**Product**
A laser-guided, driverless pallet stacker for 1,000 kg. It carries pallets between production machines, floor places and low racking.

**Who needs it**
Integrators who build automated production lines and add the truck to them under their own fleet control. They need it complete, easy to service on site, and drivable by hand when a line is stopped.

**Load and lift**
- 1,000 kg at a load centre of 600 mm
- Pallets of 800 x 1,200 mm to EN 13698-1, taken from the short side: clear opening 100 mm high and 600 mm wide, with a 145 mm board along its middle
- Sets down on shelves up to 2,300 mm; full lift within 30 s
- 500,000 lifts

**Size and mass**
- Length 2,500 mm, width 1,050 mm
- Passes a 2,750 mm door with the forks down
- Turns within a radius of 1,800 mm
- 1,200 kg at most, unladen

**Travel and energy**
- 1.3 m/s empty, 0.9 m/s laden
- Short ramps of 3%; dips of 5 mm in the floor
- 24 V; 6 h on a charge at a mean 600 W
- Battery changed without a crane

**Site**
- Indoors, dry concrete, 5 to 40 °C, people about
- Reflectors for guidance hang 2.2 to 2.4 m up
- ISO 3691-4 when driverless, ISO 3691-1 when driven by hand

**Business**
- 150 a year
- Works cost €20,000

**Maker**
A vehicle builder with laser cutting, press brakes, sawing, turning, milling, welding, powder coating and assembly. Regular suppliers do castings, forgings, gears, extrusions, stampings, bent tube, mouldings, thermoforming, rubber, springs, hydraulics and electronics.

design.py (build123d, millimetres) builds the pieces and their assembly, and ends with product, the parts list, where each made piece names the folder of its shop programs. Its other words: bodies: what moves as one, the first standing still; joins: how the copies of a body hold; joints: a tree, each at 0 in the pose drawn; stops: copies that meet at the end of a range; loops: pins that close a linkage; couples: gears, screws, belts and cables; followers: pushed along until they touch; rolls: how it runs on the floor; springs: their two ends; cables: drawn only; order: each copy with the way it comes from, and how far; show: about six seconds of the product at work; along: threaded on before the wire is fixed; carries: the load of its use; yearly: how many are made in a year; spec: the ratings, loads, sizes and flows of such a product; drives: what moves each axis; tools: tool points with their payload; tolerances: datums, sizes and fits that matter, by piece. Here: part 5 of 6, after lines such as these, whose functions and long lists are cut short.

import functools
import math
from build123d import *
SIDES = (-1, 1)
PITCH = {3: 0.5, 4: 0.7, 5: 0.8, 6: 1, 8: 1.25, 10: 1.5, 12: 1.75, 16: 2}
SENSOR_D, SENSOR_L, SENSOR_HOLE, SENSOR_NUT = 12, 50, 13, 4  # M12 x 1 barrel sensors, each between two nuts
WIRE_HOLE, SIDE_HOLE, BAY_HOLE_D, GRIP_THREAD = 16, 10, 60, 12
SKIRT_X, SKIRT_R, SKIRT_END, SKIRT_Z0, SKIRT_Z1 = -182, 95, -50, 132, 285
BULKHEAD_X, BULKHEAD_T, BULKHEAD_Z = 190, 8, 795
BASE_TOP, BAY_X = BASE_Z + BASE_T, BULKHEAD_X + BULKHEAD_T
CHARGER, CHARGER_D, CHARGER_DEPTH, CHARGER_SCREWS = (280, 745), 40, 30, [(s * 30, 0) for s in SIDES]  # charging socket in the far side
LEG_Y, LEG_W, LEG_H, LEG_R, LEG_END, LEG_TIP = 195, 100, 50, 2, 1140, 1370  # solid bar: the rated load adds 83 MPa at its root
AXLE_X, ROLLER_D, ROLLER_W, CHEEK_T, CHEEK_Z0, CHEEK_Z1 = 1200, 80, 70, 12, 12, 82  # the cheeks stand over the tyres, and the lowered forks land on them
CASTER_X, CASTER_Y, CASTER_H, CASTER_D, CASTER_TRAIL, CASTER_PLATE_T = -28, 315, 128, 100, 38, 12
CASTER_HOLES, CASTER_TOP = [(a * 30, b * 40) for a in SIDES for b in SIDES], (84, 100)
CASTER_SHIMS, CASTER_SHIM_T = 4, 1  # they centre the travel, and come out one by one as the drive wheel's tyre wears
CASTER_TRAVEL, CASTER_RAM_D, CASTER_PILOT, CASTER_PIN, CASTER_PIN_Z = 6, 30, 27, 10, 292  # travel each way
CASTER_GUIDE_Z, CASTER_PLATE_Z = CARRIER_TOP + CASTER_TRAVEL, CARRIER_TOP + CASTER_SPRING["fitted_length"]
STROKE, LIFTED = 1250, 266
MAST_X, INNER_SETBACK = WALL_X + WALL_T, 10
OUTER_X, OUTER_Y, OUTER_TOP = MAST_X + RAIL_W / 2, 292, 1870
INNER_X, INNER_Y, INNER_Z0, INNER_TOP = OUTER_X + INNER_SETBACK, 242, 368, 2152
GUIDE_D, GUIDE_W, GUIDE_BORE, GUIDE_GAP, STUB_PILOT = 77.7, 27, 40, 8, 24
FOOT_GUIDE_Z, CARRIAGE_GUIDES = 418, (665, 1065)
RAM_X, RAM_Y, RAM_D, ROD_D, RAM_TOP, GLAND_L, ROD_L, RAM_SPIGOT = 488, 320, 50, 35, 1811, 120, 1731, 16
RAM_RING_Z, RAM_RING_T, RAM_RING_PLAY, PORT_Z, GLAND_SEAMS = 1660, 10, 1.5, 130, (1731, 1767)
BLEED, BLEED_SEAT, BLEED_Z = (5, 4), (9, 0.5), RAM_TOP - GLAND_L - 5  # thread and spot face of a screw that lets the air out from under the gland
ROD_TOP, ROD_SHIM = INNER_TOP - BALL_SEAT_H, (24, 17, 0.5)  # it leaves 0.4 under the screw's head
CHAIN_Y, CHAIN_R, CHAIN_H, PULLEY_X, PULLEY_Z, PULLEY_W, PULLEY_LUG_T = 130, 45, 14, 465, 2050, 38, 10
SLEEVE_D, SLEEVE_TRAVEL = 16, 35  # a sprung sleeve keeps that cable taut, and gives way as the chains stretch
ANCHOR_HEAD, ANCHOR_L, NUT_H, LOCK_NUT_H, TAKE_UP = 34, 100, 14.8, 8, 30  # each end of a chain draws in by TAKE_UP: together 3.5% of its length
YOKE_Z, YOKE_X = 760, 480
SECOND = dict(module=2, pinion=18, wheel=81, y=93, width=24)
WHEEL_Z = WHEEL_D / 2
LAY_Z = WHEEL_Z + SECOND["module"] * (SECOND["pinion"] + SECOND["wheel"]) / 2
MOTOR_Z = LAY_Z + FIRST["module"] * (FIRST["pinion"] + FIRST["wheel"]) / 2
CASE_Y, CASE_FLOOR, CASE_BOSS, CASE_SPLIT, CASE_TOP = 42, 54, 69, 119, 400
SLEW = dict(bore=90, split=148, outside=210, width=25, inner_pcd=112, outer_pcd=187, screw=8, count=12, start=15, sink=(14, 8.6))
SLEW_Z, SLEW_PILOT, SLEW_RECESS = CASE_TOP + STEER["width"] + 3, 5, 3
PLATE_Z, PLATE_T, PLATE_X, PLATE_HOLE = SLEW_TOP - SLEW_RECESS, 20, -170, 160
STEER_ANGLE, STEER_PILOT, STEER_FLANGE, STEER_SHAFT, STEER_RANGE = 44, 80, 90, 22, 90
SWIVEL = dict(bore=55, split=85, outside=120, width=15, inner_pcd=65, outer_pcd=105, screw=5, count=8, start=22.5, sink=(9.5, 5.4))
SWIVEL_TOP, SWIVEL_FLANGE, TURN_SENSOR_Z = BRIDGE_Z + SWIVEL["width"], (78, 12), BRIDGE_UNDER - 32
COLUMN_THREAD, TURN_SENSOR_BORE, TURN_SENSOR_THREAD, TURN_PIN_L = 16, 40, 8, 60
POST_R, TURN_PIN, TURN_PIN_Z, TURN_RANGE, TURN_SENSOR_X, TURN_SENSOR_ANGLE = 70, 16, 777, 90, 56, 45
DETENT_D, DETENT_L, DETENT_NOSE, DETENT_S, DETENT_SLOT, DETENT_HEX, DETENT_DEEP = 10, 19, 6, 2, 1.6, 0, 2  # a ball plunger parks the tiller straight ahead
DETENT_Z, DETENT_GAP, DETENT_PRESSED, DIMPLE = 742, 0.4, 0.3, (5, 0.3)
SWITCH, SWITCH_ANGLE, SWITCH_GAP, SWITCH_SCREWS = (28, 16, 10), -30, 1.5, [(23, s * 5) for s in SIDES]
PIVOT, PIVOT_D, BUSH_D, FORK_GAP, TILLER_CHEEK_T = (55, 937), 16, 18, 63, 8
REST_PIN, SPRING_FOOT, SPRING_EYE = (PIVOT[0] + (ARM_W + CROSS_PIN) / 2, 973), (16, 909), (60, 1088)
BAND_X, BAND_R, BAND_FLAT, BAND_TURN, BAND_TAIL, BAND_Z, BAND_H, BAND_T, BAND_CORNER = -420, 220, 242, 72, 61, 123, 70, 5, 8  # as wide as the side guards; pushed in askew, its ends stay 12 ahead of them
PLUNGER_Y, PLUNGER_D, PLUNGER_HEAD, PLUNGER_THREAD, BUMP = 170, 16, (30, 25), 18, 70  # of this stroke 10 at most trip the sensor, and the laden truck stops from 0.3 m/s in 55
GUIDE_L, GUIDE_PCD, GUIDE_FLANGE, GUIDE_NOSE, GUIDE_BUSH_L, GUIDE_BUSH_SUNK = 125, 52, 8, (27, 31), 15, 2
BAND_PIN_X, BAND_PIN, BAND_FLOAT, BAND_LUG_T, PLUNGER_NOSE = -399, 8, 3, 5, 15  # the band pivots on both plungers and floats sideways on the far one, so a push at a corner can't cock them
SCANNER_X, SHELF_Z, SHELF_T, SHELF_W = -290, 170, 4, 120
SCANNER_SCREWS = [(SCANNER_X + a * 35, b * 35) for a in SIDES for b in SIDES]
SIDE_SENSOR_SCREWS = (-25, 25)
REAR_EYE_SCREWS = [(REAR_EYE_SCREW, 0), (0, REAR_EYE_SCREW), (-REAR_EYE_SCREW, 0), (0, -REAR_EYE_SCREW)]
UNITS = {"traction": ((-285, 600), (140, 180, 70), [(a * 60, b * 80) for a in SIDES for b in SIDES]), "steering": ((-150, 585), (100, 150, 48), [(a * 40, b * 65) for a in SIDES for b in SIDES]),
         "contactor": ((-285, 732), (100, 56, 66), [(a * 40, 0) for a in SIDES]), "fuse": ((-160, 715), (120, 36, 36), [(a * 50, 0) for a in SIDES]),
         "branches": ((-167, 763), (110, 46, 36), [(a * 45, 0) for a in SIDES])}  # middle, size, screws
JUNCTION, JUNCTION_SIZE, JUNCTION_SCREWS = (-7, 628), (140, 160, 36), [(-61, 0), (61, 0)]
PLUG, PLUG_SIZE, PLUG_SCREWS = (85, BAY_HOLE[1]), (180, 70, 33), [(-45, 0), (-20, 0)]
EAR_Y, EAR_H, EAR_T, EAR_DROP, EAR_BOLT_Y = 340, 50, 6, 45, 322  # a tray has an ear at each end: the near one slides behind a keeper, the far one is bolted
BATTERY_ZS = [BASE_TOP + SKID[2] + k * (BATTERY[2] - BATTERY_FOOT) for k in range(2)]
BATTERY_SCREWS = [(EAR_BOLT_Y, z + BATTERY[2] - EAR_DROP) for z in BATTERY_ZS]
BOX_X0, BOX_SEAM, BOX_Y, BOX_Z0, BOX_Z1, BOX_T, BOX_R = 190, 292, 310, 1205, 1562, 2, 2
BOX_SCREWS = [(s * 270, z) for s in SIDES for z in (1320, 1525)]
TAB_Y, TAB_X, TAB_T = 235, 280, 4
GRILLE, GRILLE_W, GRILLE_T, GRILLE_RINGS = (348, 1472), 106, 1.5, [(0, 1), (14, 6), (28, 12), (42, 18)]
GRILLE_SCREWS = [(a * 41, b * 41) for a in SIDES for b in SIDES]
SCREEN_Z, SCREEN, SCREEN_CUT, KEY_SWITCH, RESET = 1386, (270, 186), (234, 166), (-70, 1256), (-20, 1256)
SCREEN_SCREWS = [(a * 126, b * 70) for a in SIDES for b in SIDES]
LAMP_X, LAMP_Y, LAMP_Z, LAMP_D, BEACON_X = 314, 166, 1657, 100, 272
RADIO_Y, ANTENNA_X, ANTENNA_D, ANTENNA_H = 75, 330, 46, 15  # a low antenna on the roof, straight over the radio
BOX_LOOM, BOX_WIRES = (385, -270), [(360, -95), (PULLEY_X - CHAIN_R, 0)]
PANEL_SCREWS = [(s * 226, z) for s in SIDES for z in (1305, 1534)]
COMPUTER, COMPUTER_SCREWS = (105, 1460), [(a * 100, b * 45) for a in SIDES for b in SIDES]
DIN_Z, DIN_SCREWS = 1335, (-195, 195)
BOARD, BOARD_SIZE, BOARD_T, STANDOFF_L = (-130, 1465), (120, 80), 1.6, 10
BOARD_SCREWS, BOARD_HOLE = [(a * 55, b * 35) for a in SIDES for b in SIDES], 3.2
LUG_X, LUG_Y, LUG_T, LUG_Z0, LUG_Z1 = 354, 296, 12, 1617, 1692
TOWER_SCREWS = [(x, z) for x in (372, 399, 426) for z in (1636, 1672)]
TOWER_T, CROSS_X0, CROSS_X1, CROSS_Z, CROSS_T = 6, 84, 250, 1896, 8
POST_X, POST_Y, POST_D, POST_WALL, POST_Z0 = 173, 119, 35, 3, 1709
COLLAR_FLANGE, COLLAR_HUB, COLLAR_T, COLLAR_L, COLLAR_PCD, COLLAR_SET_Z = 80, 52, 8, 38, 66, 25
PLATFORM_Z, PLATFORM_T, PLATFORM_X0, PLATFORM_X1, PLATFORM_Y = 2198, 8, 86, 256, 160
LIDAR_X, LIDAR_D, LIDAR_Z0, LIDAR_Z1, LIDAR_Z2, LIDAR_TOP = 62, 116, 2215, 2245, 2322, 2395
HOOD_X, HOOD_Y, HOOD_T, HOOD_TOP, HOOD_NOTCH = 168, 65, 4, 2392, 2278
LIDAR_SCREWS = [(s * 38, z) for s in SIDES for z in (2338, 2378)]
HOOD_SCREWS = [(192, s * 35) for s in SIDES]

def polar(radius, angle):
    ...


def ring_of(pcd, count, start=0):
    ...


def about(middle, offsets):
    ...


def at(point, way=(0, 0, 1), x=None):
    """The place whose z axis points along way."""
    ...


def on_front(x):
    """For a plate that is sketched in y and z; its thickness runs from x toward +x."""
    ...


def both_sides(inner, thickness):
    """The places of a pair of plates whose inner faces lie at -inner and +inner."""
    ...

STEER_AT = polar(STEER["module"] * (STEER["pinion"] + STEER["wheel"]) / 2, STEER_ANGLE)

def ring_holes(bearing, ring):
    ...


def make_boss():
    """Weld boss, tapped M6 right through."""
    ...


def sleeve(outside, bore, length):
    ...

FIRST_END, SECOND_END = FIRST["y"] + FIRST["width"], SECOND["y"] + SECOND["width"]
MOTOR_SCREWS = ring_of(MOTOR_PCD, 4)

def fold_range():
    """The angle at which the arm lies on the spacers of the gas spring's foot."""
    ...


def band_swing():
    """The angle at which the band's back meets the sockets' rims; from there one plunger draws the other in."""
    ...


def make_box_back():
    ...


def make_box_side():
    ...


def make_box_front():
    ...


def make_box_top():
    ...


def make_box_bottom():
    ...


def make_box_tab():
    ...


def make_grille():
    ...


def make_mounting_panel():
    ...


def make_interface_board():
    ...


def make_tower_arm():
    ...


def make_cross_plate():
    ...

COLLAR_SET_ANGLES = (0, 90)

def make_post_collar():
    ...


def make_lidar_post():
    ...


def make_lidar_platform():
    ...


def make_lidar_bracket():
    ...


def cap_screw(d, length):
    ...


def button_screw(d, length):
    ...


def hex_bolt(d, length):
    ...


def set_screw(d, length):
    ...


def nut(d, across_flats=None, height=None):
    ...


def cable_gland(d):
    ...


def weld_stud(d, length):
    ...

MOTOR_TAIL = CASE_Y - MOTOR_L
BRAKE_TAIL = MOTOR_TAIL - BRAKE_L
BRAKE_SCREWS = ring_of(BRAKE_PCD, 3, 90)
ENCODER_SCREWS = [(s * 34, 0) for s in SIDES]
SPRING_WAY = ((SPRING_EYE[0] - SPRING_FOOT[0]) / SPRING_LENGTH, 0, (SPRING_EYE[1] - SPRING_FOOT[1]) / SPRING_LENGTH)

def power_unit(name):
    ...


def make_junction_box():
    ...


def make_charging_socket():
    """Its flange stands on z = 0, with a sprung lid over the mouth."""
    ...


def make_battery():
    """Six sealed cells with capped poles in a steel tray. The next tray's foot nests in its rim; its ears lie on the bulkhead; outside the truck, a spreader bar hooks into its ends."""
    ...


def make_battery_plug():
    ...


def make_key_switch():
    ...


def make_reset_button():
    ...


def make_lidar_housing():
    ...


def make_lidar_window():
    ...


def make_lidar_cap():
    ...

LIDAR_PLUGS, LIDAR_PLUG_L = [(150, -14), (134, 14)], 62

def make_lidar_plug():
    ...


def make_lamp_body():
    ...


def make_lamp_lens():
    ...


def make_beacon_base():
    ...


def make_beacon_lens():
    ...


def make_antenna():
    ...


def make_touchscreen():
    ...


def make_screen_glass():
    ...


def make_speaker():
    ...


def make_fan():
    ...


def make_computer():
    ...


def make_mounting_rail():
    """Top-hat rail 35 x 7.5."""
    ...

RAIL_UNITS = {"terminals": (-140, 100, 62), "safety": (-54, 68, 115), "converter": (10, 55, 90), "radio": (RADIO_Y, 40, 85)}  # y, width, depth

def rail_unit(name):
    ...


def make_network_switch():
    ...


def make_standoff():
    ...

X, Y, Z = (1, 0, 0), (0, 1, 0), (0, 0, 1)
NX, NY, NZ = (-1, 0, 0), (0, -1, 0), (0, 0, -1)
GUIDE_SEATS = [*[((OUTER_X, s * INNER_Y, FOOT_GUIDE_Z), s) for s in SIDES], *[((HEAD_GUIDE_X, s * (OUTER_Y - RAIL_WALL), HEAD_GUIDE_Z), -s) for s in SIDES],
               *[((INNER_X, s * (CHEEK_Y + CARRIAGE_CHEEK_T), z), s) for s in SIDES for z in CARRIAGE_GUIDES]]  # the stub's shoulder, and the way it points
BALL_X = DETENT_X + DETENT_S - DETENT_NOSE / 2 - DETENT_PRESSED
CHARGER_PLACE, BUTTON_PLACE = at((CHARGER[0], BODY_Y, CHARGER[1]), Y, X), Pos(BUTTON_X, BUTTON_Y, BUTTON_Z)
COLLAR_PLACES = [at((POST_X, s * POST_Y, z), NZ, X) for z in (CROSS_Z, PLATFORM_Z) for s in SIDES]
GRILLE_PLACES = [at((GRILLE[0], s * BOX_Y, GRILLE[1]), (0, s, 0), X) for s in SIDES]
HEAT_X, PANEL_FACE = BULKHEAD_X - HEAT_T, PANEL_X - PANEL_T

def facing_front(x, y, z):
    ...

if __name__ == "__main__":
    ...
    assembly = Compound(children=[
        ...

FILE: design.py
        facing_front(HEAT_X, *UNITS["traction"][0]) * power_unit("traction"),  # Traction controller-1
        facing_front(HEAT_X, *UNITS["steering"][0]) * power_unit("steering"),  # Steering controller-1
        facing_front(HEAT_X, *UNITS["contactor"][0]) * power_unit("contactor"),  # Main contactor-1
        facing_front(HEAT_X, *UNITS["fuse"][0]) * power_unit("fuse"),  # Main fuse-1
        facing_front(HEAT_X, *UNITS["branches"][0]) * power_unit("branches"),  # Branch fuses-1
        *[facing_front(HEAT_X - 6, y, z) * cap_screw(6, 12) for middle, _, screws in UNITS.values() for y, z in about(middle, screws)],  # Unit screw
        facing_front(BULKHEAD_X, *JUNCTION) * make_junction_box(),  # Junction box-1
        *[facing_front(BULKHEAD_X - 6, y, z) * cap_screw(6, 12) for y, z in about(JUNCTION, JUNCTION_SCREWS)],  # Junction screw
        *[Pos(0, 0, z) * make_battery() for z in BATTERY_ZS],  # Battery
        *[at((BAY_X + EAR_T, y, z), X) * sleeve(16, 8.4, 1.6) for y, z in BATTERY_SCREWS],  # Battery washer
        *[at((BAY_X + EAR_T + 1.6, y, z), X) * hex_bolt(8, 16) for y, z in BATTERY_SCREWS],  # Battery bolt
        at((BAY_X, *PLUG), X, Y) * make_battery_plug(),  # Battery plug-1
        *[at((BAY_X + PLUG_SIZE[2], y, z), X) * cap_screw(6, 40) for y, z in about(PLUG, PLUG_SCREWS)],  # Plug screw
        CHARGER_PLACE * make_charging_socket(),  # Charging socket-1
        *[CHARGER_PLACE * Pos(u, v, 4) * cap_screw(6, 10) for u, v in CHARGER_SCREWS],  # Charging socket screw
        make_box_back(),  # Box back-1
        *[place * make_box_side() for place in both_sides(BOX_Y - BOX_T, BOX_T)],  # Box side
        *[Pos(TAB_X, s * TAB_Y, z) * make_box_tab() for z in (BOX_Z0 + BOX_T, BOX_Z1 - BOX_T - TAB_T) for s in SIDES],  # Box tab
        *[facing_front(MAST_X - BOX_T, y, z) * make_boss() for y, z in PANEL_SCREWS],  # Panel boss
        *[facing_front(MAST_X, y, z) * weld_stud(8, 16) for y, z in BOX_SCREWS],  # Box stud
        *[facing_front(MAST_X - BOX_T, y, z) * sleeve(16, 8.4, 1.6) for y, z in BOX_SCREWS],  # Box washer
        *[facing_front(MAST_X - BOX_T - 1.6, y, z) * nut(8) for y, z in BOX_SCREWS],  # Box nut
        make_box_front(),  # Box front-1
        Pos(0, 0, BOX_Z1 - BOX_T) * make_box_top(),  # Box top-1
        Pos(0, 0, BOX_Z0) * make_box_bottom(),  # Box bottom-1
        *[at((TAB_X, s * TAB_Y, z), way) * button_screw(4, 8) for z, way in ((BOX_Z0, NZ), (BOX_Z1, Z)) for s in SIDES],  # Box front screw
        *[Pos(x, y, BOX_Z1) * cable_gland(20) for x, y in BOX_WIRES],  # Box gland
        *[Pos(x, y, BOX_Z1 - BOX_T - 6) * nut(20, 24, 6) for x, y in BOX_WIRES],  # Box gland nut
        *[place * make_grille() for place in GRILLE_PLACES],  # Grille
        *[place * Pos(u, v, GRILLE_T) * button_screw(4, 12) for place in GRILLE_PLACES for u, v in GRILLE_SCREWS],  # Grille screw
        GRILLE_PLACES[0] * at((0, 0, -BOX_T), NZ, X) * make_speaker(),  # Speaker-1
        GRILLE_PLACES[1] * at((0, 0, -BOX_T), NZ, X) * make_fan(),  # Fan-1
        facing_front(BOX_X0, 0, SCREEN_Z) * make_touchscreen(),  # Touchscreen-1
        facing_front(BOX_X0, 0, SCREEN_Z) * make_screen_glass(),  # Touchscreen glass-1
        *[at((BOX_X0 + BOX_T, y, z), X) * cap_screw(4, 6) for y, z in about((0, SCREEN_Z), SCREEN_SCREWS)],  # Screen screw
        facing_front(BOX_X0, *KEY_SWITCH) * make_key_switch(),  # Key switch-1
        facing_front(BOX_X0 + BOX_T + 6, *KEY_SWITCH) * nut(22, 27, 6),  # Key switch nut-1
        facing_front(BOX_X0, *RESET) * make_reset_button(),  # Reset button-1
        facing_front(BOX_X0 + BOX_T + 6, *RESET) * nut(22, 27, 6),  # Reset button nut-1
        *[Pos(LAMP_X, s * LAMP_Y, BOX_Z1) * make_lamp_body() for s in SIDES],  # Lamp body
        facing_front(LAMP_X - 24, -LAMP_Y, LAMP_Z) * make_lamp_lens(),  # Amber lamp lens-1
        facing_front(LAMP_X - 24, LAMP_Y, LAMP_Z) * make_lamp_lens(),  # Red lamp lens-1
        Pos(BEACON_X, 0, BOX_Z1) * make_beacon_base(),  # Beacon base-1
        Pos(BEACON_X, 0, BOX_Z1) * make_beacon_lens(),  # Beacon lens-1
        *[at((x, y, BOX_Z1 - BOX_T), NZ) * nut(10) for x, y in ((LAMP_X, -LAMP_Y), (LAMP_X, LAMP_Y), (BEACON_X, 0))],  # Lamp nut
        Pos(ANTENNA_X, RADIO_Y, BOX_Z1) * make_antenna(),  # Antenna-1
        at((ANTENNA_X, RADIO_Y, BOX_Z1 - BOX_T), NZ) * nut(10),  # Antenna nut-1
        on_front(PANEL_FACE) * make_mounting_panel(),  # Mounting panel-1
        *[facing_front(PANEL_FACE, y, z) * cap_screw(6, 16) for y, z in PANEL_SCREWS],  # Panel screw
        facing_front(PANEL_FACE, *COMPUTER) * make_computer(),  # Navigation computer-1
        *[facing_front(PANEL_FACE - 3, y, z) * cap_screw(4, 10) for y, z in about(COMPUTER, COMPUTER_SCREWS)],  # Computer screw
        facing_front(PANEL_FACE, 0, DIN_Z) * make_mounting_rail(),  # Mounting rail-1
        *[facing_front(PANEL_FACE - 1, y, DIN_Z) * button_screw(4, 8) for y in DIN_SCREWS],  # Rail screw
        facing_front(PANEL_FACE, RAIL_UNITS["terminals"][0], DIN_Z) * rail_unit("terminals"),  # Terminal row-1
        facing_front(PANEL_FACE, RAIL_UNITS["safety"][0], DIN_Z) * rail_unit("safety"),  # Safety controller-1
        facing_front(PANEL_FACE, RAIL_UNITS["converter"][0], DIN_Z) * rail_unit("converter"),  # DC converter-1
        facing_front(PANEL_FACE, RAIL_UNITS["radio"][0], DIN_Z) * make_network_switch(),  # Network switch-1
        *[facing_front(PANEL_FACE, y, z) * make_standoff() for y, z in about(BOARD, BOARD_SCREWS)],  # Standoff
        facing_front(PANEL_FACE - STANDOFF_L, *BOARD) * make_interface_board(),  # Interface board-1
        *[facing_front(PANEL_FACE - STANDOFF_L - BOARD_T, y, z) * cap_screw(3, 6) for y, z in about(BOARD, BOARD_SCREWS)],  # Board screw
        *[place * make_tower_arm() for place in both_sides(LUG_Y + LUG_T, TOWER_T)],  # Tower arm
        *[at((x, s * (LUG_Y + LUG_T + TOWER_T), z), (0, s, 0)) * hex_bolt(8, 16) for s in SIDES for x, z in TOWER_SCREWS],  # Tower bolt
        Pos(0, 0, CROSS_Z) * make_cross_plate(),  # Cross plate-1
        *[place * make_post_collar() for place in COLLAR_PLACES[:2]],  # Post clamp
        *[place * make_post_collar() for place in COLLAR_PLACES[2:]],  # Post flange
        *[place * Pos(u, v, COLLAR_T) * cap_screw(5, 16) for place in COLLAR_PLACES for u, v in ring_of(COLLAR_PCD, 4, 45)],  # Collar screw
        *[place * at((*polar(POST_D / 2 + 10, a), COLLAR_SET_Z), (*polar(1, a), 0)) * set_screw(8, 10) for place in COLLAR_PLACES for a in COLLAR_SET_ANGLES],  # Post set screw
        *[Pos(POST_X, s * POST_Y, POST_Z0) * make_lidar_post() for s in SIDES],  # Lidar post
        Pos(0, 0, PLATFORM_Z) * make_lidar_platform(),  # Lidar platform-1
        make_lidar_bracket(),  # Lidar bracket-1
        *[Pos(x, y, PLATFORM_Z + PLATFORM_T + HOOD_T) * cap_screw(5, 12) for x, y in HOOD_SCREWS],  # Bracket screw
        make_lidar_housing(),  # Lidar housing-1
        Pos(LIDAR_X, 0) * make_lidar_window(),  # Lidar window-1
        Pos(LIDAR_X, 0) * make_lidar_cap(),  # Lidar cap-1
        Pos(*LIDAR_PLUGS[0], LIDAR_TOP) * make_lidar_plug(),  # Lidar data plug-1
        Pos(*LIDAR_PLUGS[1], LIDAR_TOP) * make_lidar_plug(),  # Lidar power plug-1
        *[at((HOOD_X, y, z), X) * cap_screw(5, 12) for y, z in LIDAR_SCREWS],  # Lidar screw
    ])


# ---------------------------------------------------------------- product

BLACK, ORANGE, ZINC, YELLOW = "#17191c paint", "#f8520f paint", "zinc steel", "#f2cf1d paint"
S235, S355, DC01, C45, CASE_STEEL = "mild steel S235", "structural steel S355", "steel DC01", "steel C45", "case-hardening steel 16MnCr5"


def made(material, finish, *names, folder=None):
    return {name: {"folder": folder or name.lower().replace(" ", "_"), "material": material, "finish": finish} for name in names}


def standard(what, *names):
    return {name: {"bought": what} for name in names}


def unit(what, material, finish, grams, threads=(), **more):
    return {"bought": what, "material": material, "finish": finish, "grams": grams, **({"threads": list(threads)} if threads else {}), **more}


def thread(d, start, way, length, male=False, pitch=None):
    return {"male": male, "d": d, "pitch": pitch or PITCH[d], "from": list(start), "to": [p + length * w for p, w in zip(start, way)]}


def one(name, number=1):
    return f"{name}-{number}"


def some(name, *numbers):
    return [one(name, n) for n in numbers]


def every(name, count):
    return some(name, *range(1, count + 1))


def ones(*names):
    return [one(name) for name in names]


def of_caster(name, n, count):
    return some(name, *range(count * (n - 1) + 1, count * n + 1))


def put(copies, way=Z, travel=60, **more):
    return {"put": [copies] if isinstance(copies, str) else copies, "from": list(way), "travel": travel, **more}


def first(*copies):
    return {"put": list(copies)}


def along(copies, *path):
    return {"put": [copies] if isinstance(copies, str) else copies, "path": [list(move) for move in path]}


def group(name, *steps):
    return {"group": name, "steps": list(steps)}


def inward(name, travel=60, count=2, start=1, way=Y):
    """Steps for copies on the near side, then for those on the far side."""
    half = count // 2
    return [put(some(name, *range(start + k * half, start + (k + 1) * half)), [s * w for w in way], travel) for k, s in enumerate(SIDES)]


def joined(how, piece, *others):
    return [[piece, other, how] for other in others]


def paired(how, these, those):
    return [[a, b, how] for a, b in zip(these, those)]


def cable(d, finish, *way):
    """A cable through corners, each rounded to over three diameters; a name among them says which body carries what follows."""
    points, body = [], "frame"
    for item in way:
        if isinstance(item, str):
            body = item
        else:
            points.append((body, Vector(*item)))
    through = []
    for k, (body, p) in enumerate(points):
        u, v = ((points[i + 1][1] - points[i][1]).normalized() for i in (max(k - 1, 0), min(k, len(points) - 2)))
        reach = 3.1 * d * math.tan(math.radians(u.get_angle(v)) / 2)
        for q, w in ([(p - u * reach, u), (p + v * reach, v)] if reach > 0.01 else [(p, v)]):
            through.append([body, [round(c, 1) for c in q], [round(c, 3) for c in w]])
    return {"d": d, "finish": finish, "through": through}


def over_pulley(d, finish, y, rising, falling):
    """A chain or cable that runs from the outer mast over a pulley down to the carriage."""
    arc = [["inner mast", [PULLEY_X - polar(CHAIN_R, a)[0], y, PULLEY_Z + polar(CHAIN_R, a)[1]], [polar(1, a)[1], 0, polar(1, a)[0]]] for a in (0, 45, 90, 135, 180)]
    return {"d": d, "finish": finish, "through": [*rising, *arc, *falling]}


MOTOR = "traction motor 24 V, 1.5 kW, 3000 rpm, 4.8 N m, permanent-magnet AC, with shaft seal"
SERVO = "brushless steering gear motor 24 V, 400 W, 40 N m behind its planetary gearbox of 35:1, with absolute encoder"
RAM = "hydraulic plunger cylinder 35 x 1250, 180 bar, with air bleed"
BRAKE = "spring-applied motor brake 16 N m, 24 V 30 W, with keyed hub"
CASTER = "swivel castor, top plate 100 x 85, 100 x 40 polyurethane, 350 kg"
GUIDE = "combined mast roller bearing 40 x 77.7, side roller set by shims"
SLEWING = "bolted crossed roller bearing 90 x 210 x 25, rings counterbored from opposite sides, sealed"
SWIVELLING = "bolted crossed roller bearing 55 x 120 x 15, sealed"
GAS = "gas spring with eyes 6/15, stroke 60, length 185, 300 N"
HEAD = "tiller head with butterfly throttle, lift buttons and belly switch, 24 V CAN"
STOP = "emergency stop button 22 mm, 48 mm head, 2 NC"
LIDAR = "navigation lidar 24 V 12 W, Ethernet"
SCANNER = "safety laser scanner 24 V 6 W, with switched field sets"
SIDE_SCANNER = "small laser scanner 24 V 4 W, with switching outputs"
BALL_PLUNGER = "ball plunger M10 x 19, slot, steel, 20 to 40 N"
SCREEN_UNIT = "touchscreen 10 inch, 24 V 8 W"
LAMP = "round LED signal lamp 24 V 3 W, M10 stud"
BEACON = "LED beacon 24 V 2 W, M10 stud"
MOTOR_ENCODER = "hollow-shaft incremental encoder 1024 lines, two independent outputs, bore 12"
TILLER_ENCODER = "hollow-shaft absolute encoder, bore 40, 24 V"
STUD = [thread(10, (0, 0, -16), Z, 16, male=True)]
NECK = [thread(22, (0, 0, -14), Z, 14, male=True, pitch=1.5)]
BARREL = [thread(SENSOR_D, (0, 0, 0), Z, SENSOR_L - 8, male=True, pitch=1)]

PIECES = {
    **made(S355, BLACK, "Base plate", "Leg", "Leg cheek", "Near outer rail", "Far outer rail", "Near rail head", "Far rail head", "Near inner rail", "Far inner rail", "Guide strip", "Top tie", "Cap plate", "Pulley lug", "Roller stub", "Carriage frame", "Carriage cheek", "Chain yoke", "Fork bar", "Heel gusset", "Drive plate", "Tiller bridge"),
    **made(S235, BLACK, "Leg nose", "Foot block", "Bulkhead", "Rear wall", "Near side plate", "Far side plate", "Battery door", "Door tab", "Battery keeper", "Front skirt", "Web", "Caster plate", "Caster guide", "Guard lug", "Sensor arm", "Tower lug", "Cylinder ring", "Mast gusset", "Rear deck", "Low tie", "Cap skirt", "Fork", "Sensor plate",
           "Load stop", "Bridge leg", "Tiller column", "Tiller cheek", "Tiller arm", "Arm rib", "Tiller cam", "Scanner shelf", "Tower arm", "Cross plate"),
    **made(S235, "#3a4650 paint", "Near guard shelf", "Far guard shelf", "Guard rail", "Near sensor roof", "Far sensor roof"),
    **made(S355, YELLOW, "Bumper band"),
    **made(S235, YELLOW, "Band lug", "Slotted band lug"),
    **made(S355, ZINC, "Caster ram", "Caster carrier"),
    **made("acetal (POM)", "black plastic", "Cable sheave", "Wear pad", "Battery skid"),
    **made("galvanised steel DX51D", ZINC, "Caster shim"),
    **made(S235, BLACK, "Cover boss", folder="boss"),
    **made(S235, ORANGE, "Panel boss", folder="boss"),
    **made(S235, ORANGE, "Button bracket"),
    **made(DC01, ORANGE, "Battery lid", "Lid rib", "Lid fork", "Slot cover", "Box back", "Box side", "Box front", "Box top", "Box bottom", "Box tab"),
    **made(S235, "#5d666e paint", "Lidar bracket"),
    **made("ABS", "#f8520f plastic", "Nose cover"),
    **made("alloy steel 42CrMo4", "blackened steel", "Roller axle", "Pulley pin", "Sheave pin"),
    **made("alloy steel 42CrMo4", ZINC, "Tiller pin"),
    **made("alloy steel 42CrMo4", "steel", "Wheel shaft"),
    **made("alloy steel 42CrMo4", "blackened steel", "Steering gear", "Chain pulley"),
    **made(C45, "blackened steel", "Tiller shaft"),
    **made(CASE_STEEL, "steel", "Wheel gear", "Lay gear", "Lay shaft", "Motor pinion", "Steering pinion"),
    **made(S235, ZINC, "Bearing spacer", "Pulley spacer", "Foot spacer", "Eye spacer", "Plunger head", "Bumper socket", "Cable sleeve"),
    **made("cast iron", "#2a2d31 paint", "Gear case", "Gear cover"),
    **made("aluminium 6061-T6", BLACK, "Bumper guide"),
    **made("aluminium 6061-T6", "#3a4650 paint", "Lidar platform"),
    **made("aluminium 6061-T6", "black", "Post clamp", folder="post_collar"),
    **made("aluminium 6061-T6", "aluminium", "Post flange", folder="post_collar"),
    **made("aluminium 5052-H32", "aluminium", "Heat plate", "Mounting panel"),
    **made("stainless steel 304", "stainless steel", "Grille", "Bumper plunger"),
    **made(S235, "chrome", "Lidar post"),
    **made("spring steel", ZINC, "Bumper spring", "Cable spring"),
    **made("spring steel", "blackened steel", "Caster spring"),
    **made("FR4", "green plastic", "Interface board"),
    **standard("ISO4762 M3x6", "Board screw"),
    **standard("ISO4762 M3x16", "Fold switch screw"),
    **standard("ISO4762 M4x6", "Screen screw"),
    **standard("ISO4762 M4x10", "Encoder screw", "Computer screw", "Tiller encoder screw", "Side sensor screw"),
    **standard("ISO4762 M5x12", "Motor pinion screw", "Scanner screw", "Bracket screw", "Lidar screw"),
    **standard("ISO4762 M5x16", "Collar screw", "Rear sensor screw"),
    **standard("ISO4762 M5x20", "Tiller bearing screw", "Tiller shaft screw"),
    **standard("ISO4762 M6x10", "Shelf screw", "Slot cover screw", "Charging socket screw"),
    **standard("ISO4762 M6x12", "Unit screw", "Junction screw", "Button bracket screw"),
    **standard("ISO4762 M6x16", "Height encoder screw", "Hub screw", "Steering pinion screw", "Guide screw", "Panel screw"),
    **standard("ISO4762 M6x20", "Gear cover screw"),
    **standard("ISO4762 M6x30", "Cleat screw", "Steering motor screw"),
    **standard("ISO4762 M6x40", "Plug screw"),
    **standard("ISO4762 M6x60", "Brake screw"),
    **standard("ISO4762 M8x16", "Heat plate screw"),
    **standard("ISO4762 M8x20", "Bridge screw", "Cylinder screw"),
    **standard("ISO4762 M8x25", "Motor screw"),
    **standard("ISO4762 M8x30", "Inner ring screw", "Outer ring screw"),
    **standard("ISO4762 M8x40", "Plunger head screw"),
    **standard("ISO4762 M8x45", "Column screw"),
    **standard("ISO4762 M8x120", "Pack screw"),
    **standard("ISO4762 M10x25", "Wheel screw"),
    **standard("ISO4762 M10x30", "Case screw"),
    **standard("ISO10642 M5x12", "Skid screw"),
    **standard("ISO7380 M4x8", "Box front screw", "Rail screw"),
    **standard("ISO7380 M4x12", "Grille screw"),
    **standard("ISO7380 M6x12", "Head screw", "Door screw"),
    **standard("ISO7380 M6x20", "Deck screw"),
    "Cover screw": {"bought": "ISO7380 M6x20", "finish": ORANGE},
    **standard("ISO4017 M6x10", "Guard bolt", "Roof bolt"),
    **standard("ISO4017 M8x16", "Battery bolt", "Tower bolt"),
    **standard("ISO4017 M8x20", "Caster bolt"),
    **standard("ISO4017 M10x25", "Tail bolt"),
    **standard("ISO4017 M12x16", "Backrest bolt"),
    **standard("ISO4026 M4x6", "Encoder set screw"),
    **standard("ISO4026 M8x10", "Post set screw"),
    **standard("ISO7089 M8", "Battery washer", "Box washer"),
    **standard("CLINCH M6", "Deck nut"),
    **standard("ISO4032 M8", "Box nut"),
    **standard("ISO4032 M10", "Lamp nut", "Antenna nut"),
    **standard("ISO4032 M16", "Anchor nut"),
    **standard("ISO4035 M16", "Anchor lock nut"),
    **standard("ISO2338 6x18", "Case dowel"),
    **standard("ISO2338 8x32", "Band pin"),
    **standard("ISO2338 8x40", "Cable keeper"),
    **standard("ISO2338 8x60", "Spring eye pin", "Chain keeper"),
    **standard("ISO2338 10x24", "Pad dowel"),
    **standard("ISO2338 10x45", "Caster pin"),
    **standard("ISO2338 16x60", "Tiller stop pin"),
    **{name: unit(f"hardened dowel pin {size}, steel, ISO 8734", "hardened steel, 60 HRC", "steel", grams) for name, size, grams in (("Cheek pin", "8 m6 x 80", 31), ("Steering stop pin", "12 m6 x 40", 35))},
    **standard("BEARING 6203", "Lay bearing outer", "Lay bearing inner"),
    **standard("BEARING 6204", "Roller bearing outer", "Roller bearing inner"),
    **{f"Main bearing {ring}": unit("taper roller bearing 30207, 35 x 72 x 18.25", "bearing steel", "steel", grams) for ring, grams in (("outer", 106), ("inner", 214))},
    **{f"Tail bearing {ring}": unit("taper roller bearing 30205, 25 x 52 x 16.25", "bearing steel", "steel", grams) for ring, grams in (("outer", 50), ("inner", 100))},
    "Tail shim": unit("shim ring 25 x 35 x 1, steel, DIN 988", "steel", "steel", 3.7),
    "Tail washer": unit("heavy washer 10.5 x 36 x 4", "steel", "steel", 29),
    "End cap": unit("sealing end cap 52 x 7, rubber on steel", "rubber NBR", "black rubber", 16),
    "Lay end cap": unit("sealing end cap 32 x 7, rubber on steel", "rubber NBR", "black rubber", 8),
    "Spherical washer": unit("spherical washer DIN 6319 C 17", "hardened steel", "blackened steel", 13),
    "Conical seat": unit("conical seat DIN 6319 D 19", "hardened steel", "blackened steel", 19),
    "Plunger shim": unit("shim ring 17 x 24 x 0.5, steel, DIN 988", "steel", "steel", 0.9),
    "Plunger bolt": unit("shoulder screw 16 x 30, M12, ISO 7379, 12.9", "alloy steel", "blackened steel", 95, [thread(12, (0, 0, 0), NZ, 18, male=True)]),
    "Pulley bearing outer": unit("ball bearing 6305-2RS", "bearing steel", "steel", 160),
    "Pulley bearing inner": unit("ball bearing 6305-2RS", "bearing steel", "steel", 70),
    "Box stud": unit("weld stud M8 x 16, ISO 13918 PT, steel 4.8, copper plated", S235, "copper plated steel", 5.3, [thread(8, (0, 0, 2), Z, 14, male=True)]),
    "Detent body": unit(BALL_PLUNGER, "mild steel", "blackened steel", 8.9, [thread(DETENT_D, (0, 0, 0), NZ, DETENT_L, male=True)]),
    "Detent ball": unit(BALL_PLUNGER, "hardened steel", "hardened steel", 0.9),
    "Shaft seal": unit("rotary shaft seal 50 x 72 x 8, type AS, nbr", "rubber NBR", "black rubber", 37),
    "Oil plug": unit("screw plug M12 x 1.5 with seal", "steel", ZINC, 14, [thread(12, (0, 0, -8), Z, 8, male=True, pitch=1.5)]),
    **{name: unit(f"external circlip DIN 471 {d}", "spring steel", "blackened steel", grams) for name, d, grams in (("Axle circlip", 20, 1.3), ("Pulley circlip", 25, 1.9), ("Tiller circlip", 16, 0.7), ("Sleeve circlip", 16, 0.7))},
    **{name: unit(f"parallel key DIN 6885 {size}", C45, "steel", grams) for name, size, grams in (("Wheel key", "8x7x20", 8), ("Lay key", "6x6x18", 5), ("Brake key", "6x6x18", 5), ("Motor key", "5x5x14", 3), ("Steering key", "6x6x20", 5))},
    "Roller washer": unit("support washer 20 x 28 x 2.5", "steel", "steel", 6),
    "Pulley washer": unit("support washer 25 x 35 x 2.5", "steel", "steel", 9),
    "Cylinder washer": unit("heavy washer 8.4 x 24 x 4", "steel", ZINC, 12),
    "Cover sleeve": unit("flanged spacer sleeve 6.4 x 9 x 4", "steel", ORANGE, 2),
    **{name: unit(f"push-in cable bush for a {size} mm hole", "rubber", "black rubber", grams)
       for name, size, grams in (("Skirt bush", WIRE_HOLE, 1), ("Side bush", SIDE_HOLE, 1), ("Bay bush", BAY_HOLE_D, 6), ("Carriage bush", WIRE_HOLE, 6), ("Tower bush", WIRE_HOLE, 1))},
    "Motor pinion washer": unit("end washer 5.3 x 20 x 2", "steel", ZINC, 4),
    "Steering pinion washer": unit("end washer 6.4 x 30 x 2", "steel", ZINC, 10),
    "Guide bush": unit("wrapped bush 16 x 18 x 15, PTFE lined", "bronze", "bronze", 6),
    "Caster bush": unit("wrapped bush 30 x 34 x 20, PTFE lined", "bronze", "bronze", 30),
    "Tiller bush": unit("flanged bush 16 x 18 x 12, PTFE lined", "bronze", "bronze", 6),
    **{f"{name} gland": unit(f"cable gland M{d} x 1.5", "PA6", "black plastic", d - 8, [thread(d, (0, 0, -10), Z, 10, male=True, pitch=1.5)]) for name, d in (("Loom", 25), ("Box", 20), ("Mast", GRIP_THREAD))},
    **{f"{name} gland nut": unit(f"gland lock nut M{d} x 1.5", "PA6", "black plastic", 3, [thread(d, (0, 0, 0), Z, 6, pitch=1.5)]) for name, d in (("Loom", 25), ("Box", 20))},
    "Rail plug": unit("soft tube plug for 34 x 2", "rubber", "black rubber", 12),
    "Axis cable grip": unit("cable sealing insert for a 70 mm bore, 5 cables", "rubber EPDM", "black rubber", 105),
    "Cable cleat": unit("cable cleat for 3 cables of 10 mm", "PA6", "black plastic", 42),
    "Loom wrap": unit("spiral cable wrap for 18 mm", "HDPE", "#3c4046 plastic", 20),
    "Standoff": unit("hexagon standoff M3 x 10, male-female", "brass", "brass", 2, [thread(3, (0, 0, -6), Z, 6, male=True), thread(3, (0, 0, STANDOFF_L), NZ, 7)]),
    "Caster top": unit(CASTER, "steel", ZINC, 420),
    "Caster fork": unit(CASTER, "steel", ZINC, 650),
    "Caster wheel": unit(CASTER, "polyurethane", "#b0846a rubber", 900),
    "Load roller": unit("load roller 80 x 70, polyurethane on steel, seats for 6204, 900 kg", "polyurethane", "#b0846a rubber", 1000),
    "Drive wheel": unit("drive wheel 230 x 75, polyurethane on iron, 5 holes, 900 kg", "polyurethane", "#8a5a3c rubber", 7000),
    "Guide roller hub": unit(GUIDE, "bearing steel", "steel", 230),
    "Guide roller ring": unit(GUIDE, "bearing steel", "steel", 480),
    "Traction motor stator": unit(MOTOR, "aluminium", "black paint", 8500, [*[thread(8, (x, y, CASE_Y), NZ, 17) for x, y in MOTOR_SCREWS], *[thread(6, (x, y, MOTOR_TAIL), Z, 15) for x, y in BRAKE_SCREWS]]),
    "Traction motor rotor": unit(MOTOR, "steel", "steel", 3600, [thread(5, (0, 0, FIRST_END + 0.5), NZ, 13)]),
    "Brake body": unit(BRAKE, "steel", ZINC, 2350, [thread(4, (x, y, BRAKE_TAIL), Z, 10) for x, y in ENCODER_SCREWS]),
    "Brake disc": unit(BRAKE, "steel", "black", 255),
    "Motor encoder body": unit(MOTOR_ENCODER, "aluminium", "black plastic", 90),
    "Motor encoder disc": unit(MOTOR_ENCODER, "aluminium", "aluminium", 25, [thread(4, (6, 0, 4), X, 6)]),
    "Slewing bearing inner": unit(SLEWING, "bearing steel", "steel", 1860),
    "Slewing bearing outer": unit(SLEWING, "bearing steel", "steel", 3040),
    "Steering motor": unit(SERVO, "aluminium", "black paint", 4200),
    "Steering motor output": unit(SERVO, "steel", "steel", 600, [thread(6, (0, 0, CASE_TOP + 1.5), Z, 16)]),
    "Tiller bearing inner": unit(SWIVELLING, "bearing steel", "steel", 370, [thread(5, (x, y, 0), Z, SWIVEL["width"]) for x, y in ring_holes(SWIVEL, "inner")]),
    "Tiller bearing outer": unit(SWIVELLING, "bearing steel", "steel", 620),
    "Tiller encoder body": unit(TILLER_ENCODER, "aluminium", "black plastic", 180),
    "Tiller encoder ring": unit(TILLER_ENCODER, "aluminium", "aluminium", 80, [thread(4, (TURN_SENSOR_BORE / 2, 0, 4), X, 7)]),

    "Gas spring rod": unit(GAS, "steel", "chrome", 27),
    "Gas spring tube": unit(GAS, "steel", "black paint", 55),
    "Tiller head": unit(HEAD, "PA6-GF30", "black plastic", 1700),
    "Tiller throttle": unit(HEAD, "PA6-GF30", "grey plastic", 60),
    "Tiller button": unit(HEAD, "PA6-GF30", "#f8721f plastic", 15),
    "Belly switch": unit(HEAD, "PA6-GF30", "red plastic", 90),
    "Lift cylinder barrel": unit(RAM, "steel", BLACK, 10500, [thread(13.2, (2 - RAM_D / 2, 0, PORT_Z), X, 13, pitch=1.337), thread(8, (0, 0, BASE_TOP - 10), Z, 20), thread(BLEED[0], (RAM_D / 2 - BLEED_SEAT[1], 0, BLEED_Z), NX, BLEED[1])]),
    "Lift cylinder plunger": unit(RAM, "steel", "chrome", 13100, [thread(12, (0, 0, ROD_TOP), NZ, 26)]),
    "Bleed screw": unit(RAM, "steel", "blackened steel", 2, [thread(BLEED[0], (0, 0, 0), NZ, BLEED[1], male=True)]),
    "Hose elbow": unit("hydraulic elbow G1/4 with hose-burst valve", "steel", ZINC, 130, [thread(13.2, (0, 0, -11), Z, 11, male=True, pitch=1.337)]),
    "Power pack": unit("hydraulic power pack 24 V 2.2 kW, 6 l/min, relief at 150 bar, check valve, proportional lowering valve, motor relay, 5 l tank with oil", "aluminium", "#6b7178 paint", 17000),
    "Chain anchor": unit("chain anchor bolt M16 for leaf chain BL534", "steel", ZINC, 230, [thread(16, (0, 0, 0), NZ, ANCHOR_L, male=True)]),
    "Height encoder": unit("draw-wire encoder 3 m, absolute, 24 V", "aluminium", "aluminium", 700),
    "Wire end": unit("threaded end M6 for a 1.5 mm measuring wire", "stainless steel", "steel", 8, [thread(6, (0, 0, 0), NZ, 12, male=True)]),
    "Carriage sensor hub": unit("sensor distribution box, 4 ports M8, 24 V", "PBT", "black plastic", 150),
    "Proximity sensor": unit("inductive proximity sensor M12 x 1, 4 mm range, 24 V", "brass", "nickel", 25, BARREL),
    "Load sensor": unit("photoelectric distance sensor M12 x 1, 20 to 400 mm, 24 V", "brass", "nickel", 25, BARREL),
    "Fold switch": unit("fail-safe inductive switch 28 x 16 x 10, 3 mm range, two outputs, 24 V", "PBT", "black plastic", 12, [thread(3, (u, v, 0), NZ, SWITCH[2]) for u, v in SWITCH_SCREWS]),
    "Fork tip sensor": unit("photoelectric sensor M12 x 1, 24 V", "brass", "nickel", 25, BARREL),
    "Sensor nut": unit("lock nut M12 x 1", "brass", "nickel", 4, [thread(SENSOR_D, (0, 0, 0), Z, SENSOR_NUT, pitch=1)]),
    "Side sensor": unit(SIDE_SCANNER, "aluminium", "#1f8fd8 paint", 210, [thread(4, (u, 0, 0), Z, 8) for u in SIDE_SENSOR_SCREWS]),
    "Side sensor window": unit(SIDE_SCANNER, "PC", "black plastic", 40),
    "Rear sensor": unit("ultrasonic distance sensor 24 V", "ABS", "black plastic", 90, [thread(5, (u, v, 0), Z, 10) for u, v in REAR_EYE_SCREWS]),
    "Safety scanner": unit(SCANNER, "aluminium", "#2a2d31 paint", 1000, [thread(5, (x - SCANNER_X, y, SHELF_Z - SHELF_T), NZ, 12) for x, y in SCANNER_SCREWS]),
    "Safety scanner window": unit(SCANNER, "PC", "black plastic", 200),
    "Stop button body": unit(STOP, "PA6", "#b01818 plastic", 45, NECK),
    "Stop button head": unit(STOP, "PA6", "red plastic", 18),
    **{name: unit("panel nut M22 x 1.5", "PA6", "grey plastic", 4, [thread(22, (0, 0, 0), Z, 6, pitch=1.5)]) for name in ("Stop button nut", "Key switch nut", "Reset button nut")},
    "Key switch": unit("panel key switch 22 mm, 3 positions, maintained (by hand, off, automatic), a supply and a mode contact for each side", "zinc", "black plastic", 90, NECK),
    "Reset button": unit("panel push button 22 mm, lit, 1 NO, 24 V", "PA6", "#e8a020 plastic", 40, NECK),
    "Traction controller": unit("traction motor controller 24 V 250 A, CAN, with brake and valve outputs", "ABS", "#2f3a48 plastic", 2000),
    "Steering controller": unit("steering motor controller 24 V 60 A, CAN", "aluminium", "#2f3a48 plastic", 700),
    "Main contactor": unit("contactor 24 V 400 A", "PBT", "black plastic", 750),
    "Main fuse": unit("fuse holder with 250 A slow fuse", "PBT", "grey plastic", 180),
    "Branch fuses": unit("holder with three bolt-down fuses, 50 A, 50 A and 10 A, two feed studs", "PBT", "grey plastic", 170),
    "Junction box": unit("junction box with 22 keyed sockets, 24 V", "ABS", "grey plastic", 750),
    "Battery": unit("traction battery 12 V 200 Ah, sealed lead-acid, in a steel tray; two in series give 24 V", "steel", "#454b52 paint", 95000),
    "Battery plug": unit("battery connector pair 350 A", "PC", "red plastic", 600),
    "Charging socket": unit("charging socket 24 V 50 A with lid, pilot contact and 50 A fuse", "PA6", "black plastic", 140),
    "Speaker": unit("speaker 8 ohm 10 W", "steel", "black", 250, [thread(4, (u, v, 0), Z, 10) for u, v in GRILLE_SCREWS]),
    "Fan": unit("fan 92 x 25, 24 V 2 W", "PBT", "black plastic", 95, [thread(4, (u, v, 0), Z, 25) for u, v in GRILLE_SCREWS]),
    "Touchscreen": unit(SCREEN_UNIT, "ABS", "black plastic", 1100, [thread(4, (u, v, 0), Z, 6) for u, v in SCREEN_SCREWS]),
    "Touchscreen glass": unit(SCREEN_UNIT, "glass", "#55607f plastic", 110),
    "Lamp body": unit(LAMP, "ABS", "black plastic", 160, STUD),
    "Amber lamp lens": unit(LAMP, "PC", "#ff8a10 plastic", 50),
    "Red lamp lens": unit(LAMP, "PC", "#d01818 plastic", 50),
    "Beacon base": unit(BEACON, "ABS", "black plastic", 70, STUD),
    "Beacon lens": unit(BEACON, "PC", "#18c050 plastic", 40),
    "Antenna": unit("puck antenna 2.4 and 5 GHz, M10 stud, with coaxial lead", "ABS", "black plastic", 40, STUD),
    "Navigation computer": unit("industrial computer with cooling fins, 24 V 30 W, CAN in and out, Ethernet, audio", "aluminium", "aluminium", 1600),
    "Mounting rail": unit("top-hat rail 35 x 7.5, 410 long", "steel", ZINC, 130),
    "Terminal row": unit("three-tier rail terminal blocks 24 V 20 A, 57 poles", "PA6", "grey plastic", 380),
    "Safety controller": unit("programmable safety controller with speed monitor, 24 V 6 W, 20 safe inputs, 8 safe outputs, CAN", "PA6", "yellow plastic", 480),
    "DC converter": unit("isolated DC converter 24 V to 24 V, 120 W", "aluminium", "aluminium", 500),
    "Network switch": unit("Ethernet switch with radio client, 24 V 5 W", "aluminium", "#2f3a48 paint", 350),
    "Lidar housing": unit(LIDAR, "aluminium", "#e8e8e4 paint", 1500, [thread(5, (HOOD_X - HOOD_T, y, z), NX, 12) for y, z in LIDAR_SCREWS]),
    "Lidar window": unit(LIDAR, "PC", "black plastic", 600),
    "Lidar cap": unit(LIDAR, "aluminium", "#b8bcbe paint", 300),
    "Lidar data plug": unit(LIDAR, "PA6", "black plastic", 25),
    "Lidar power plug": unit(LIDAR, "PA6", "#e8845a plastic", 25),
    "Steel bin": unit("steel bin 800 x 800 x 600 with drop flap", "steel", "#6f7d88 paint", 80000, prop=True),
}

OUTER_RAILS, INNER_RAILS, SIDE_PLATES = ones("Near outer rail", "Far outer rail"), ones("Near inner rail", "Far inner rail"), ones("Near side plate", "Far side plate")
TILLER_CHEEKS, GUARD_SHELVES, SENSOR_ROOFS = every("Tiller cheek", 2), ones("Near guard shelf", "Far guard shelf"), ones("Near sensor roof", "Far sensor roof")
RAIL_HEADS, BAND_LUGS = ones("Near rail head", "Far rail head"), [*every("Band lug", 2), *every("Slotted band lug", 2)]

BODIES = {
    "frame": [],
    "steering": [*ones("Gear case", "Gear cover", "Shaft seal", "Main bearing outer", "Tail bearing outer", "End cap", "Lay end cap", "Traction motor stator", "Brake body", "Motor encoder body", "Steering gear", "Slewing bearing inner", "Steering stop pin", "Axis cable grip"), *every("Pad dowel", 2),
                 *every("Oil plug", 2), *every("Gear cover screw", 8), *every("Case dowel", 2), *every("Lay bearing outer", 2), *every("Motor screw", 4), *every("Brake screw", 3), *every("Encoder screw", 2), *every("Case screw", 4), *every("Inner ring screw", 12)],
    "drive wheel": [*ones("Drive wheel", "Wheel shaft", "Wheel gear", "Wheel key", "Main bearing inner", "Tail bearing inner", "Tail shim", "Tail washer", "Tail bolt"), *every("Wheel screw", 5)],
    "lay shaft": [*ones("Lay shaft", "Lay gear", "Lay key"), *every("Lay bearing inner", 2)],
    "rotor": ones("Traction motor rotor", "Motor pinion", "Motor key", "Motor pinion washer", "Motor pinion screw", "Brake disc", "Brake key", "Motor encoder disc", "Encoder set screw"),
    "steering pinion": ones("Steering motor output", "Steering pinion", "Steering key", "Steering pinion washer", "Steering pinion screw"),
    "inner mast": [*INNER_RAILS, *ones("Low tie", "Cap plate", "Cap skirt", "Sheave pin", "Cable keeper"), *every("Guide strip", 2), *every("Pulley lug", 6), *every("Roller stub", 2), *every("Guide roller hub", 2), *every("Pulley bearing inner", 4), *every("Pulley spacer", 2),
                   *every("Pulley washer", 4), *every("Pulley pin", 2), *every("Pulley circlip", 3), *every("Chain keeper", 2), *every("Lift cylinder plunger", 2), *every("Spherical washer", 2), *every("Conical seat", 2), *every("Plunger shim", 2), *every("Plunger bolt", 2)],
    "carriage": [*ones("Carriage frame", "Chain yoke", "Wire end", "Carriage sensor hub", "Steel bin"), *every("Carriage cheek", 2), *every("Fork", 2), *every("Fork bar", 4), *every("Sensor plate", 4), *every("Heel gusset", 4), *every("Load stop", 2),
                 *every("Backrest bolt", 4), *every("Hub screw", 2), *some("Roller stub", 5, 6, 7, 8), *some("Guide roller hub", 5, 6, 7, 8), *some("Chain anchor", 3, 4), *some("Anchor nut", 5, 6, 7, 8), *some("Anchor lock nut", 3, 4),
                 *every("Load sensor", 2), *every("Fork tip sensor", 2), *some("Sensor nut", *range(9, 17)), *every("Carriage bush", 2), one("Cable spring")],
    "cable sleeve": [*ones("Cable sleeve", "Sleeve circlip"), one("Mast gland", 2)],
    "sheave": ones("Cable sheave"),
    **{f"guide roller {n}": [one("Guide roller ring", n)] for n in range(1, 9)},
    **{f"pulley {n}": [one("Chain pulley", n), *some("Pulley bearing outer", 2 * n - 1, 2 * n)] for n in (1, 2)},
    **{f"load roller {n}": [one("Load roller", n), *some("Roller bearing outer", 2 * n - 1, 2 * n)] for n in (1, 2)},
    **{f"caster ram {n}": [*[one(f"Caster {part}", n) for part in ("ram", "carrier", "pin", "top")], *of_caster("Caster shim", n, CASTER_SHIMS), *of_caster("Caster bolt", n, len(CASTER_HOLES))] for n in (1, 2)},
    **{f"caster {part} {n}": [one(f"Caster {part}", n)] for part in ("fork", "wheel") for n in (1, 2)},
    "tiller yoke": [*ones("Tiller shaft", "Tiller bearing inner", "Tiller stop pin", "Tiller encoder ring", "Tiller column", "Tiller pin", "Tiller circlip", "Fold switch"), *TILLER_CHEEKS, *every("Tiller shaft screw", 8), *every("Column screw", 4), *every("Cheek pin", 2),
                    *every("Foot spacer", 2), *every("Fold switch screw", 2), one("Encoder set screw", 2)],
    "detent ball": ones("Detent ball"),
    "tiller": [*ones("Tiller arm", "Tiller cam", "Spring eye pin", "Tiller head", "Belly switch"), *every("Tiller bush", 2), *every("Eye spacer", 2), *every("Arm rib", 2), *every("Tiller throttle", 2), *every("Tiller button", 2), *every("Head screw", 2)],
    "gas spring rod": ones("Gas spring rod"),
    "gas spring tube": ones("Gas spring tube"),
    **{f"bumper plunger {n}": [one(name, n) for name in ("Bumper plunger", "Bumper socket", "Bumper spring", "Band pin", "Plunger head", "Plunger head screw")] for n in (1, 2)},
    "bumper": [one("Bumper band"), *BAND_LUGS],
}

# All welds are MAG fillets or butts; those on control box and battery lid are TIG. Screws in metal go in with medium thread lock.
# Gear cover and motor flange lie on anaerobic sealant, and the case holds oil up to its level plug; neither is drawn
JOINS = [
    *joined("weld", "Base plate-1", *every("Leg", 2), *every("Foot block", 2), "Bulkhead-1", "Rear wall-1", "Sensor arm-1", *OUTER_RAILS, *SIDE_PLATES, *every("Mast gusset", 2), *every("Guard lug", 2)),
    *paired("weld", every("Leg cheek", 4), some("Leg", 1, 1, 2, 2)), *paired("weld", every("Leg cheek", 4), some("Leg nose", 1, 1, 2, 2)), *paired("weld", every("Foot block", 2), every("Leg", 2)),
    *joined("weld", "Rear wall-1", *OUTER_RAILS, *SIDE_PLATES, *every("Mast gusset", 2)), *joined("weld", "Bulkhead-1", *SIDE_PLATES, *every("Web", 2), "Drive plate-1"),
    *joined("weld", "Far side plate-1", *some("Door tab", 1, 2)), *joined("weld", "Rear wall-1", *some("Door tab", 3, 4)), *joined("weld", "Bulkhead-1", *every("Battery keeper", 2)),
    *joined("weld", "Front skirt-1", *SIDE_PLATES, *every("Web", 2), *every("Caster plate", 2)), *joined("weld", "Drive plate-1", *every("Web", 2)),
    *paired("weld", every("Caster plate", 2), every("Web", 2)), *paired("weld", every("Caster plate", 2), SIDE_PLATES), *paired("weld", every("Cover boss", 4), [p for p in SIDE_PLATES for _ in SIDES]),
    *paired("weld", every("Caster guide", 2), every("Caster plate", 2)), *paired("weld", every("Caster ram", 2), every("Caster carrier", 2)), *paired("weld", every("Box stud", 4), [p for p in OUTER_RAILS for _ in SIDES]),
    *joined("weld", "Top tie-1", *OUTER_RAILS, *every("Tower lug", 2)), *paired("weld", every("Cylinder ring", 2), OUTER_RAILS),
    *joined("weld", "Low tie-1", *INNER_RAILS), *joined("weld", "Cap plate-1", *INNER_RAILS, "Cap skirt-1", *every("Pulley lug", 6)),
    *paired("weld", every("Roller stub", 8), INNER_RAILS + RAIL_HEADS + some("Carriage cheek", 1, 1, 2, 2)), *paired("weld", RAIL_HEADS, OUTER_RAILS), *paired("weld", every("Guide strip", 2), INNER_RAILS), *paired("press", every("Wear pad", 2), RAIL_HEADS),
    *joined("weld", "Carriage frame-1", *every("Carriage cheek", 2), "Chain yoke-1", *every("Fork", 2), *every("Fork bar", 4), *every("Heel gusset", 4)), *joined("weld", "Chain yoke-1", *every("Carriage cheek", 2)),
    *paired("weld", every("Fork bar", 4), some("Fork", 1, 1, 2, 2)), *paired("weld", every("Heel gusset", 4), some("Fork", 1, 1, 2, 2)), *paired("weld", every("Heel gusset", 4), some("Load stop", 1, 1, 2, 2)), *paired("weld", every("Sensor plate", 4), 2 * every("Fork", 2)),
    *joined("weld", "Tiller bridge-1", *every("Bridge leg", 2)), *joined("weld", "Tiller column-1", *TILLER_CHEEKS), *joined("weld", "Tiller arm-1", "Tiller cam-1", *every("Arm rib", 2)), *joined("weld", "Bumper band-1", *BAND_LUGS),
    *paired("weld", every("Guard rail", 2), GUARD_SHELVES), *paired("weld", SENSOR_ROOFS, GUARD_SHELVES), *joined("weld", "Cross plate-1", *every("Tower arm", 2)),
    *joined("weld", "Box back-1", *every("Box side", 2), *every("Box tab", 4), *every("Panel boss", 4)), *joined("weld", "Box front-1", "Box top-1", "Box bottom-1"), *joined("weld", "Battery lid-1", "Lid rib-1", *every("Lid fork", 2)),
    *paired("press", every("Guide roller hub", 8), every("Roller stub", 8)), *paired("press", every("Roller bearing outer", 4), some("Load roller", 1, 1, 2, 2)), *paired("press", every("Pulley bearing outer", 4), some("Chain pulley", 1, 1, 2, 2)),
    *joined("press", "Gear case-1", "Main bearing outer-1", "Shaft seal-1", "Lay end cap-1", *every("Case dowel", 2), *every("Pad dowel", 2)), *joined("press", "Gear cover-1", "Tail bearing outer-1", "End cap-1"),
    *paired("press", every("Caster bush", 4), some("Caster guide", 1, 1, 2, 2)), *paired("press", every("Caster pin", 2), every("Caster ram", 2)), *paired("press", every("Band pin", 2), every("Bumper plunger", 2)),
    *paired("press", [*some("Chain keeper", 1, 1, 2, 2), *some("Cable keeper", 1, 1)], every("Pulley lug", 6)),
    *joined("press", "Wheel shaft-1", "Wheel gear-1", "Main bearing inner-1", "Tail bearing inner-1"), *joined("press", "Lay shaft-1", "Lay gear-1", *every("Lay bearing inner", 2)),
    *joined("press", "Steering gear-1", "Steering stop pin-1", "Axis cable grip-1"), *joined("press", "Drive plate-1", *some("Steering stop pin", 2, 3)), *joined("press", "Tiller shaft-1", "Tiller stop pin-1"), *joined("press", "Tiller bridge-1", *some("Tiller stop pin", 2, 3)),
    *joined("press", "Tiller arm-1", *every("Tiller bush", 2), "Spring eye pin-1"), *[[pin, cheek, "press"] for pin in every("Cheek pin", 2) for cheek in TILLER_CHEEKS],
    *joined("press", "Rear deck-1", *every("Deck nut", 4)), ["Bay bush-1", "Bulkhead-1", "press"], *joined("press", "Carriage frame-1", *every("Carriage bush", 2)), ["Tower bush-1", "Cross plate-1", "press"],
    ["Skirt bush-1", "Front skirt-1", "press"], *joined("press", "Rear wall-1", *every("Side bush", 2)), *paired("press", every("Guide bush", 4), some("Bumper guide", 1, 1, 2, 2)), *paired("press", every("Rail plug", 4), some("Guard rail", 1, 1, 2, 2)),
    *paired("snap", every("Axle circlip", 2), every("Roller axle", 2)), *paired("snap", every("Pulley circlip", 3), [*every("Pulley pin", 2), "Sheave pin-1"]), ["Sleeve circlip-1", "Cable sleeve-1", "snap"], ["Tiller circlip-1", "Tiller pin-1", "snap"],
    *joined("snap", "Mounting rail-1", *ones("Terminal row", "Safety controller", "DC converter", "Network switch")),
    *paired("press", every("Roller axle", 2), some("Leg cheek", 1, 3)), *paired("press", [*every("Pulley pin", 2), "Sheave pin-1"], some("Pulley lug", 2, 3, 5)), ["Tiller pin-1", "Tiller cheek-1", "press"],
    *joined("rests", "Steel bin-1", *every("Fork", 2)), *joined("rests", "Battery lid-1", *SIDE_PLATES),
]


def hinge(name, on, point, axis, moves=None, **more):
    return {"name": name, "type": "hinge", "on": on, "moves": moves or name, "at": list(point), "axis": list(axis), **more}


def slide(name, on, point, axis, limits, moves=None, **more):
    return {"name": name, "type": "slide", "on": on, "moves": moves or name, "at": list(point), "axis": list(axis), "range": list(limits), **more}


LIFT_RANGE, FOLD, BAND_SWING = (-LIFTED, STROKE - LIFTED), fold_range(), band_swing()
JOINTS = [
    hinge("steer", "frame", (0, 0, SLEW_Z + SLEW["width"] / 2), Z, "steering", range=[-STEER_RANGE, STEER_RANGE]),  # sensors at both ends; the stop pins meet 6 degrees further on
    hinge("traction", "steering", (0, 0, WHEEL_Z), Y, "drive wheel"),
    hinge("lay shaft", "steering", (0, SECOND["y"], LAY_Z), Y),
    hinge("rotor", "steering", (0, 0, MOTOR_Z), Y),
    hinge("steering pinion", "frame", (*STEER_AT, PLATE_Z), Z),
    slide("lift", "frame", (OUTER_X, 0, FOOT_GUIDE_Z), Z, LIFT_RANGE, "inner mast"),
    slide("carriage", "inner mast", (INNER_X, 0, CARRIAGE_GUIDES[0]), Z, LIFT_RANGE),
    *[hinge(f"guide roller {k + 1}", ("inner mast", "frame", "carriage", "carriage")[k // 2], (x, y + s * (GUIDE_GAP + GUIDE_W / 2), z), Y) for k, ((x, y, z), s) in enumerate(GUIDE_SEATS)],
    *[hinge(f"pulley {k + 1}", "inner mast", (PULLEY_X, s * CHAIN_Y, PULLEY_Z), Y) for k, s in enumerate(SIDES)],
    hinge("sheave", "inner mast", (PULLEY_X, 0, PULLEY_Z), Y),
    slide("cable sleeve", "carriage", (PULLEY_X + CHAIN_R, 0, YOKE_Z), Z, (0, SLEEVE_TRAVEL)),
    *[hinge(f"load roller {k + 1}", "frame", (AXLE_X, s * LEG_Y, ROLLER_D / 2), Y) for k, s in enumerate(SIDES)],
    *[slide(f"caster ram {k + 1}", "frame", (CASTER_X, s * CASTER_Y, CASTER_PLATE_Z), Z, (-CASTER_TRAVEL, CASTER_TRAVEL), holds_by="load") for k, s in enumerate(SIDES)],  # the floor holds them against their springs; they run out over a dip
    *[hinge(f"caster fork {k + 1}", f"caster ram {k + 1}", (CASTER_X, s * CASTER_Y, CASTER_H - 10), Z) for k, s in enumerate(SIDES)],
    *[hinge(f"caster wheel {k + 1}", f"caster fork {k + 1}", (CASTER_X - CASTER_TRAIL, s * CASTER_Y, CASTER_D / 2), Y) for k, s in enumerate(SIDES)],
    hinge("tiller turn", "frame", (0, 0, SWIVEL_TOP - SWIVEL["width"] / 2), Z, "tiller yoke", range=[-TURN_RANGE, TURN_RANGE], holds_by=ones("Detent ball", "Tiller shaft")),
    slide("detent ball", "frame", (BALL_X, 0, DETENT_Z), NX, (-DETENT_PRESSED, DETENT_S - DETENT_PRESSED)),
    hinge("tiller fold", "tiller yoke", (PIVOT[0], 0, PIVOT[1]), NY, "tiller", range=[0, FOLD], holds_by="hand"),  # let go, the gas spring raises it to its stop
    hinge("gas spring rod", "tiller yoke", (SPRING_FOOT[0], 0, SPRING_FOOT[1]), NY),
    slide("gas spring tube", "gas spring rod", (SPRING_FOOT[0], 0, SPRING_FOOT[1]), SPRING_WAY, (-60, 0.5)),
    *[slide(f"bumper plunger {k + 1}", "frame", (SKIRT_X - GUIDE_L / 2, s * PLUNGER_Y, BAND_Z), X, (0, BUMP), after={f"bumper plunger {2 - k}": BUMP / 2}) for k, s in enumerate(SIDES)],  # the band lets them differ by 39
    hinge("bumper", "bumper plunger 1", (BAND_PIN_X, -PLUNGER_Y, BAND_Z), Z, range=[-BAND_SWING, BAND_SWING]),
]
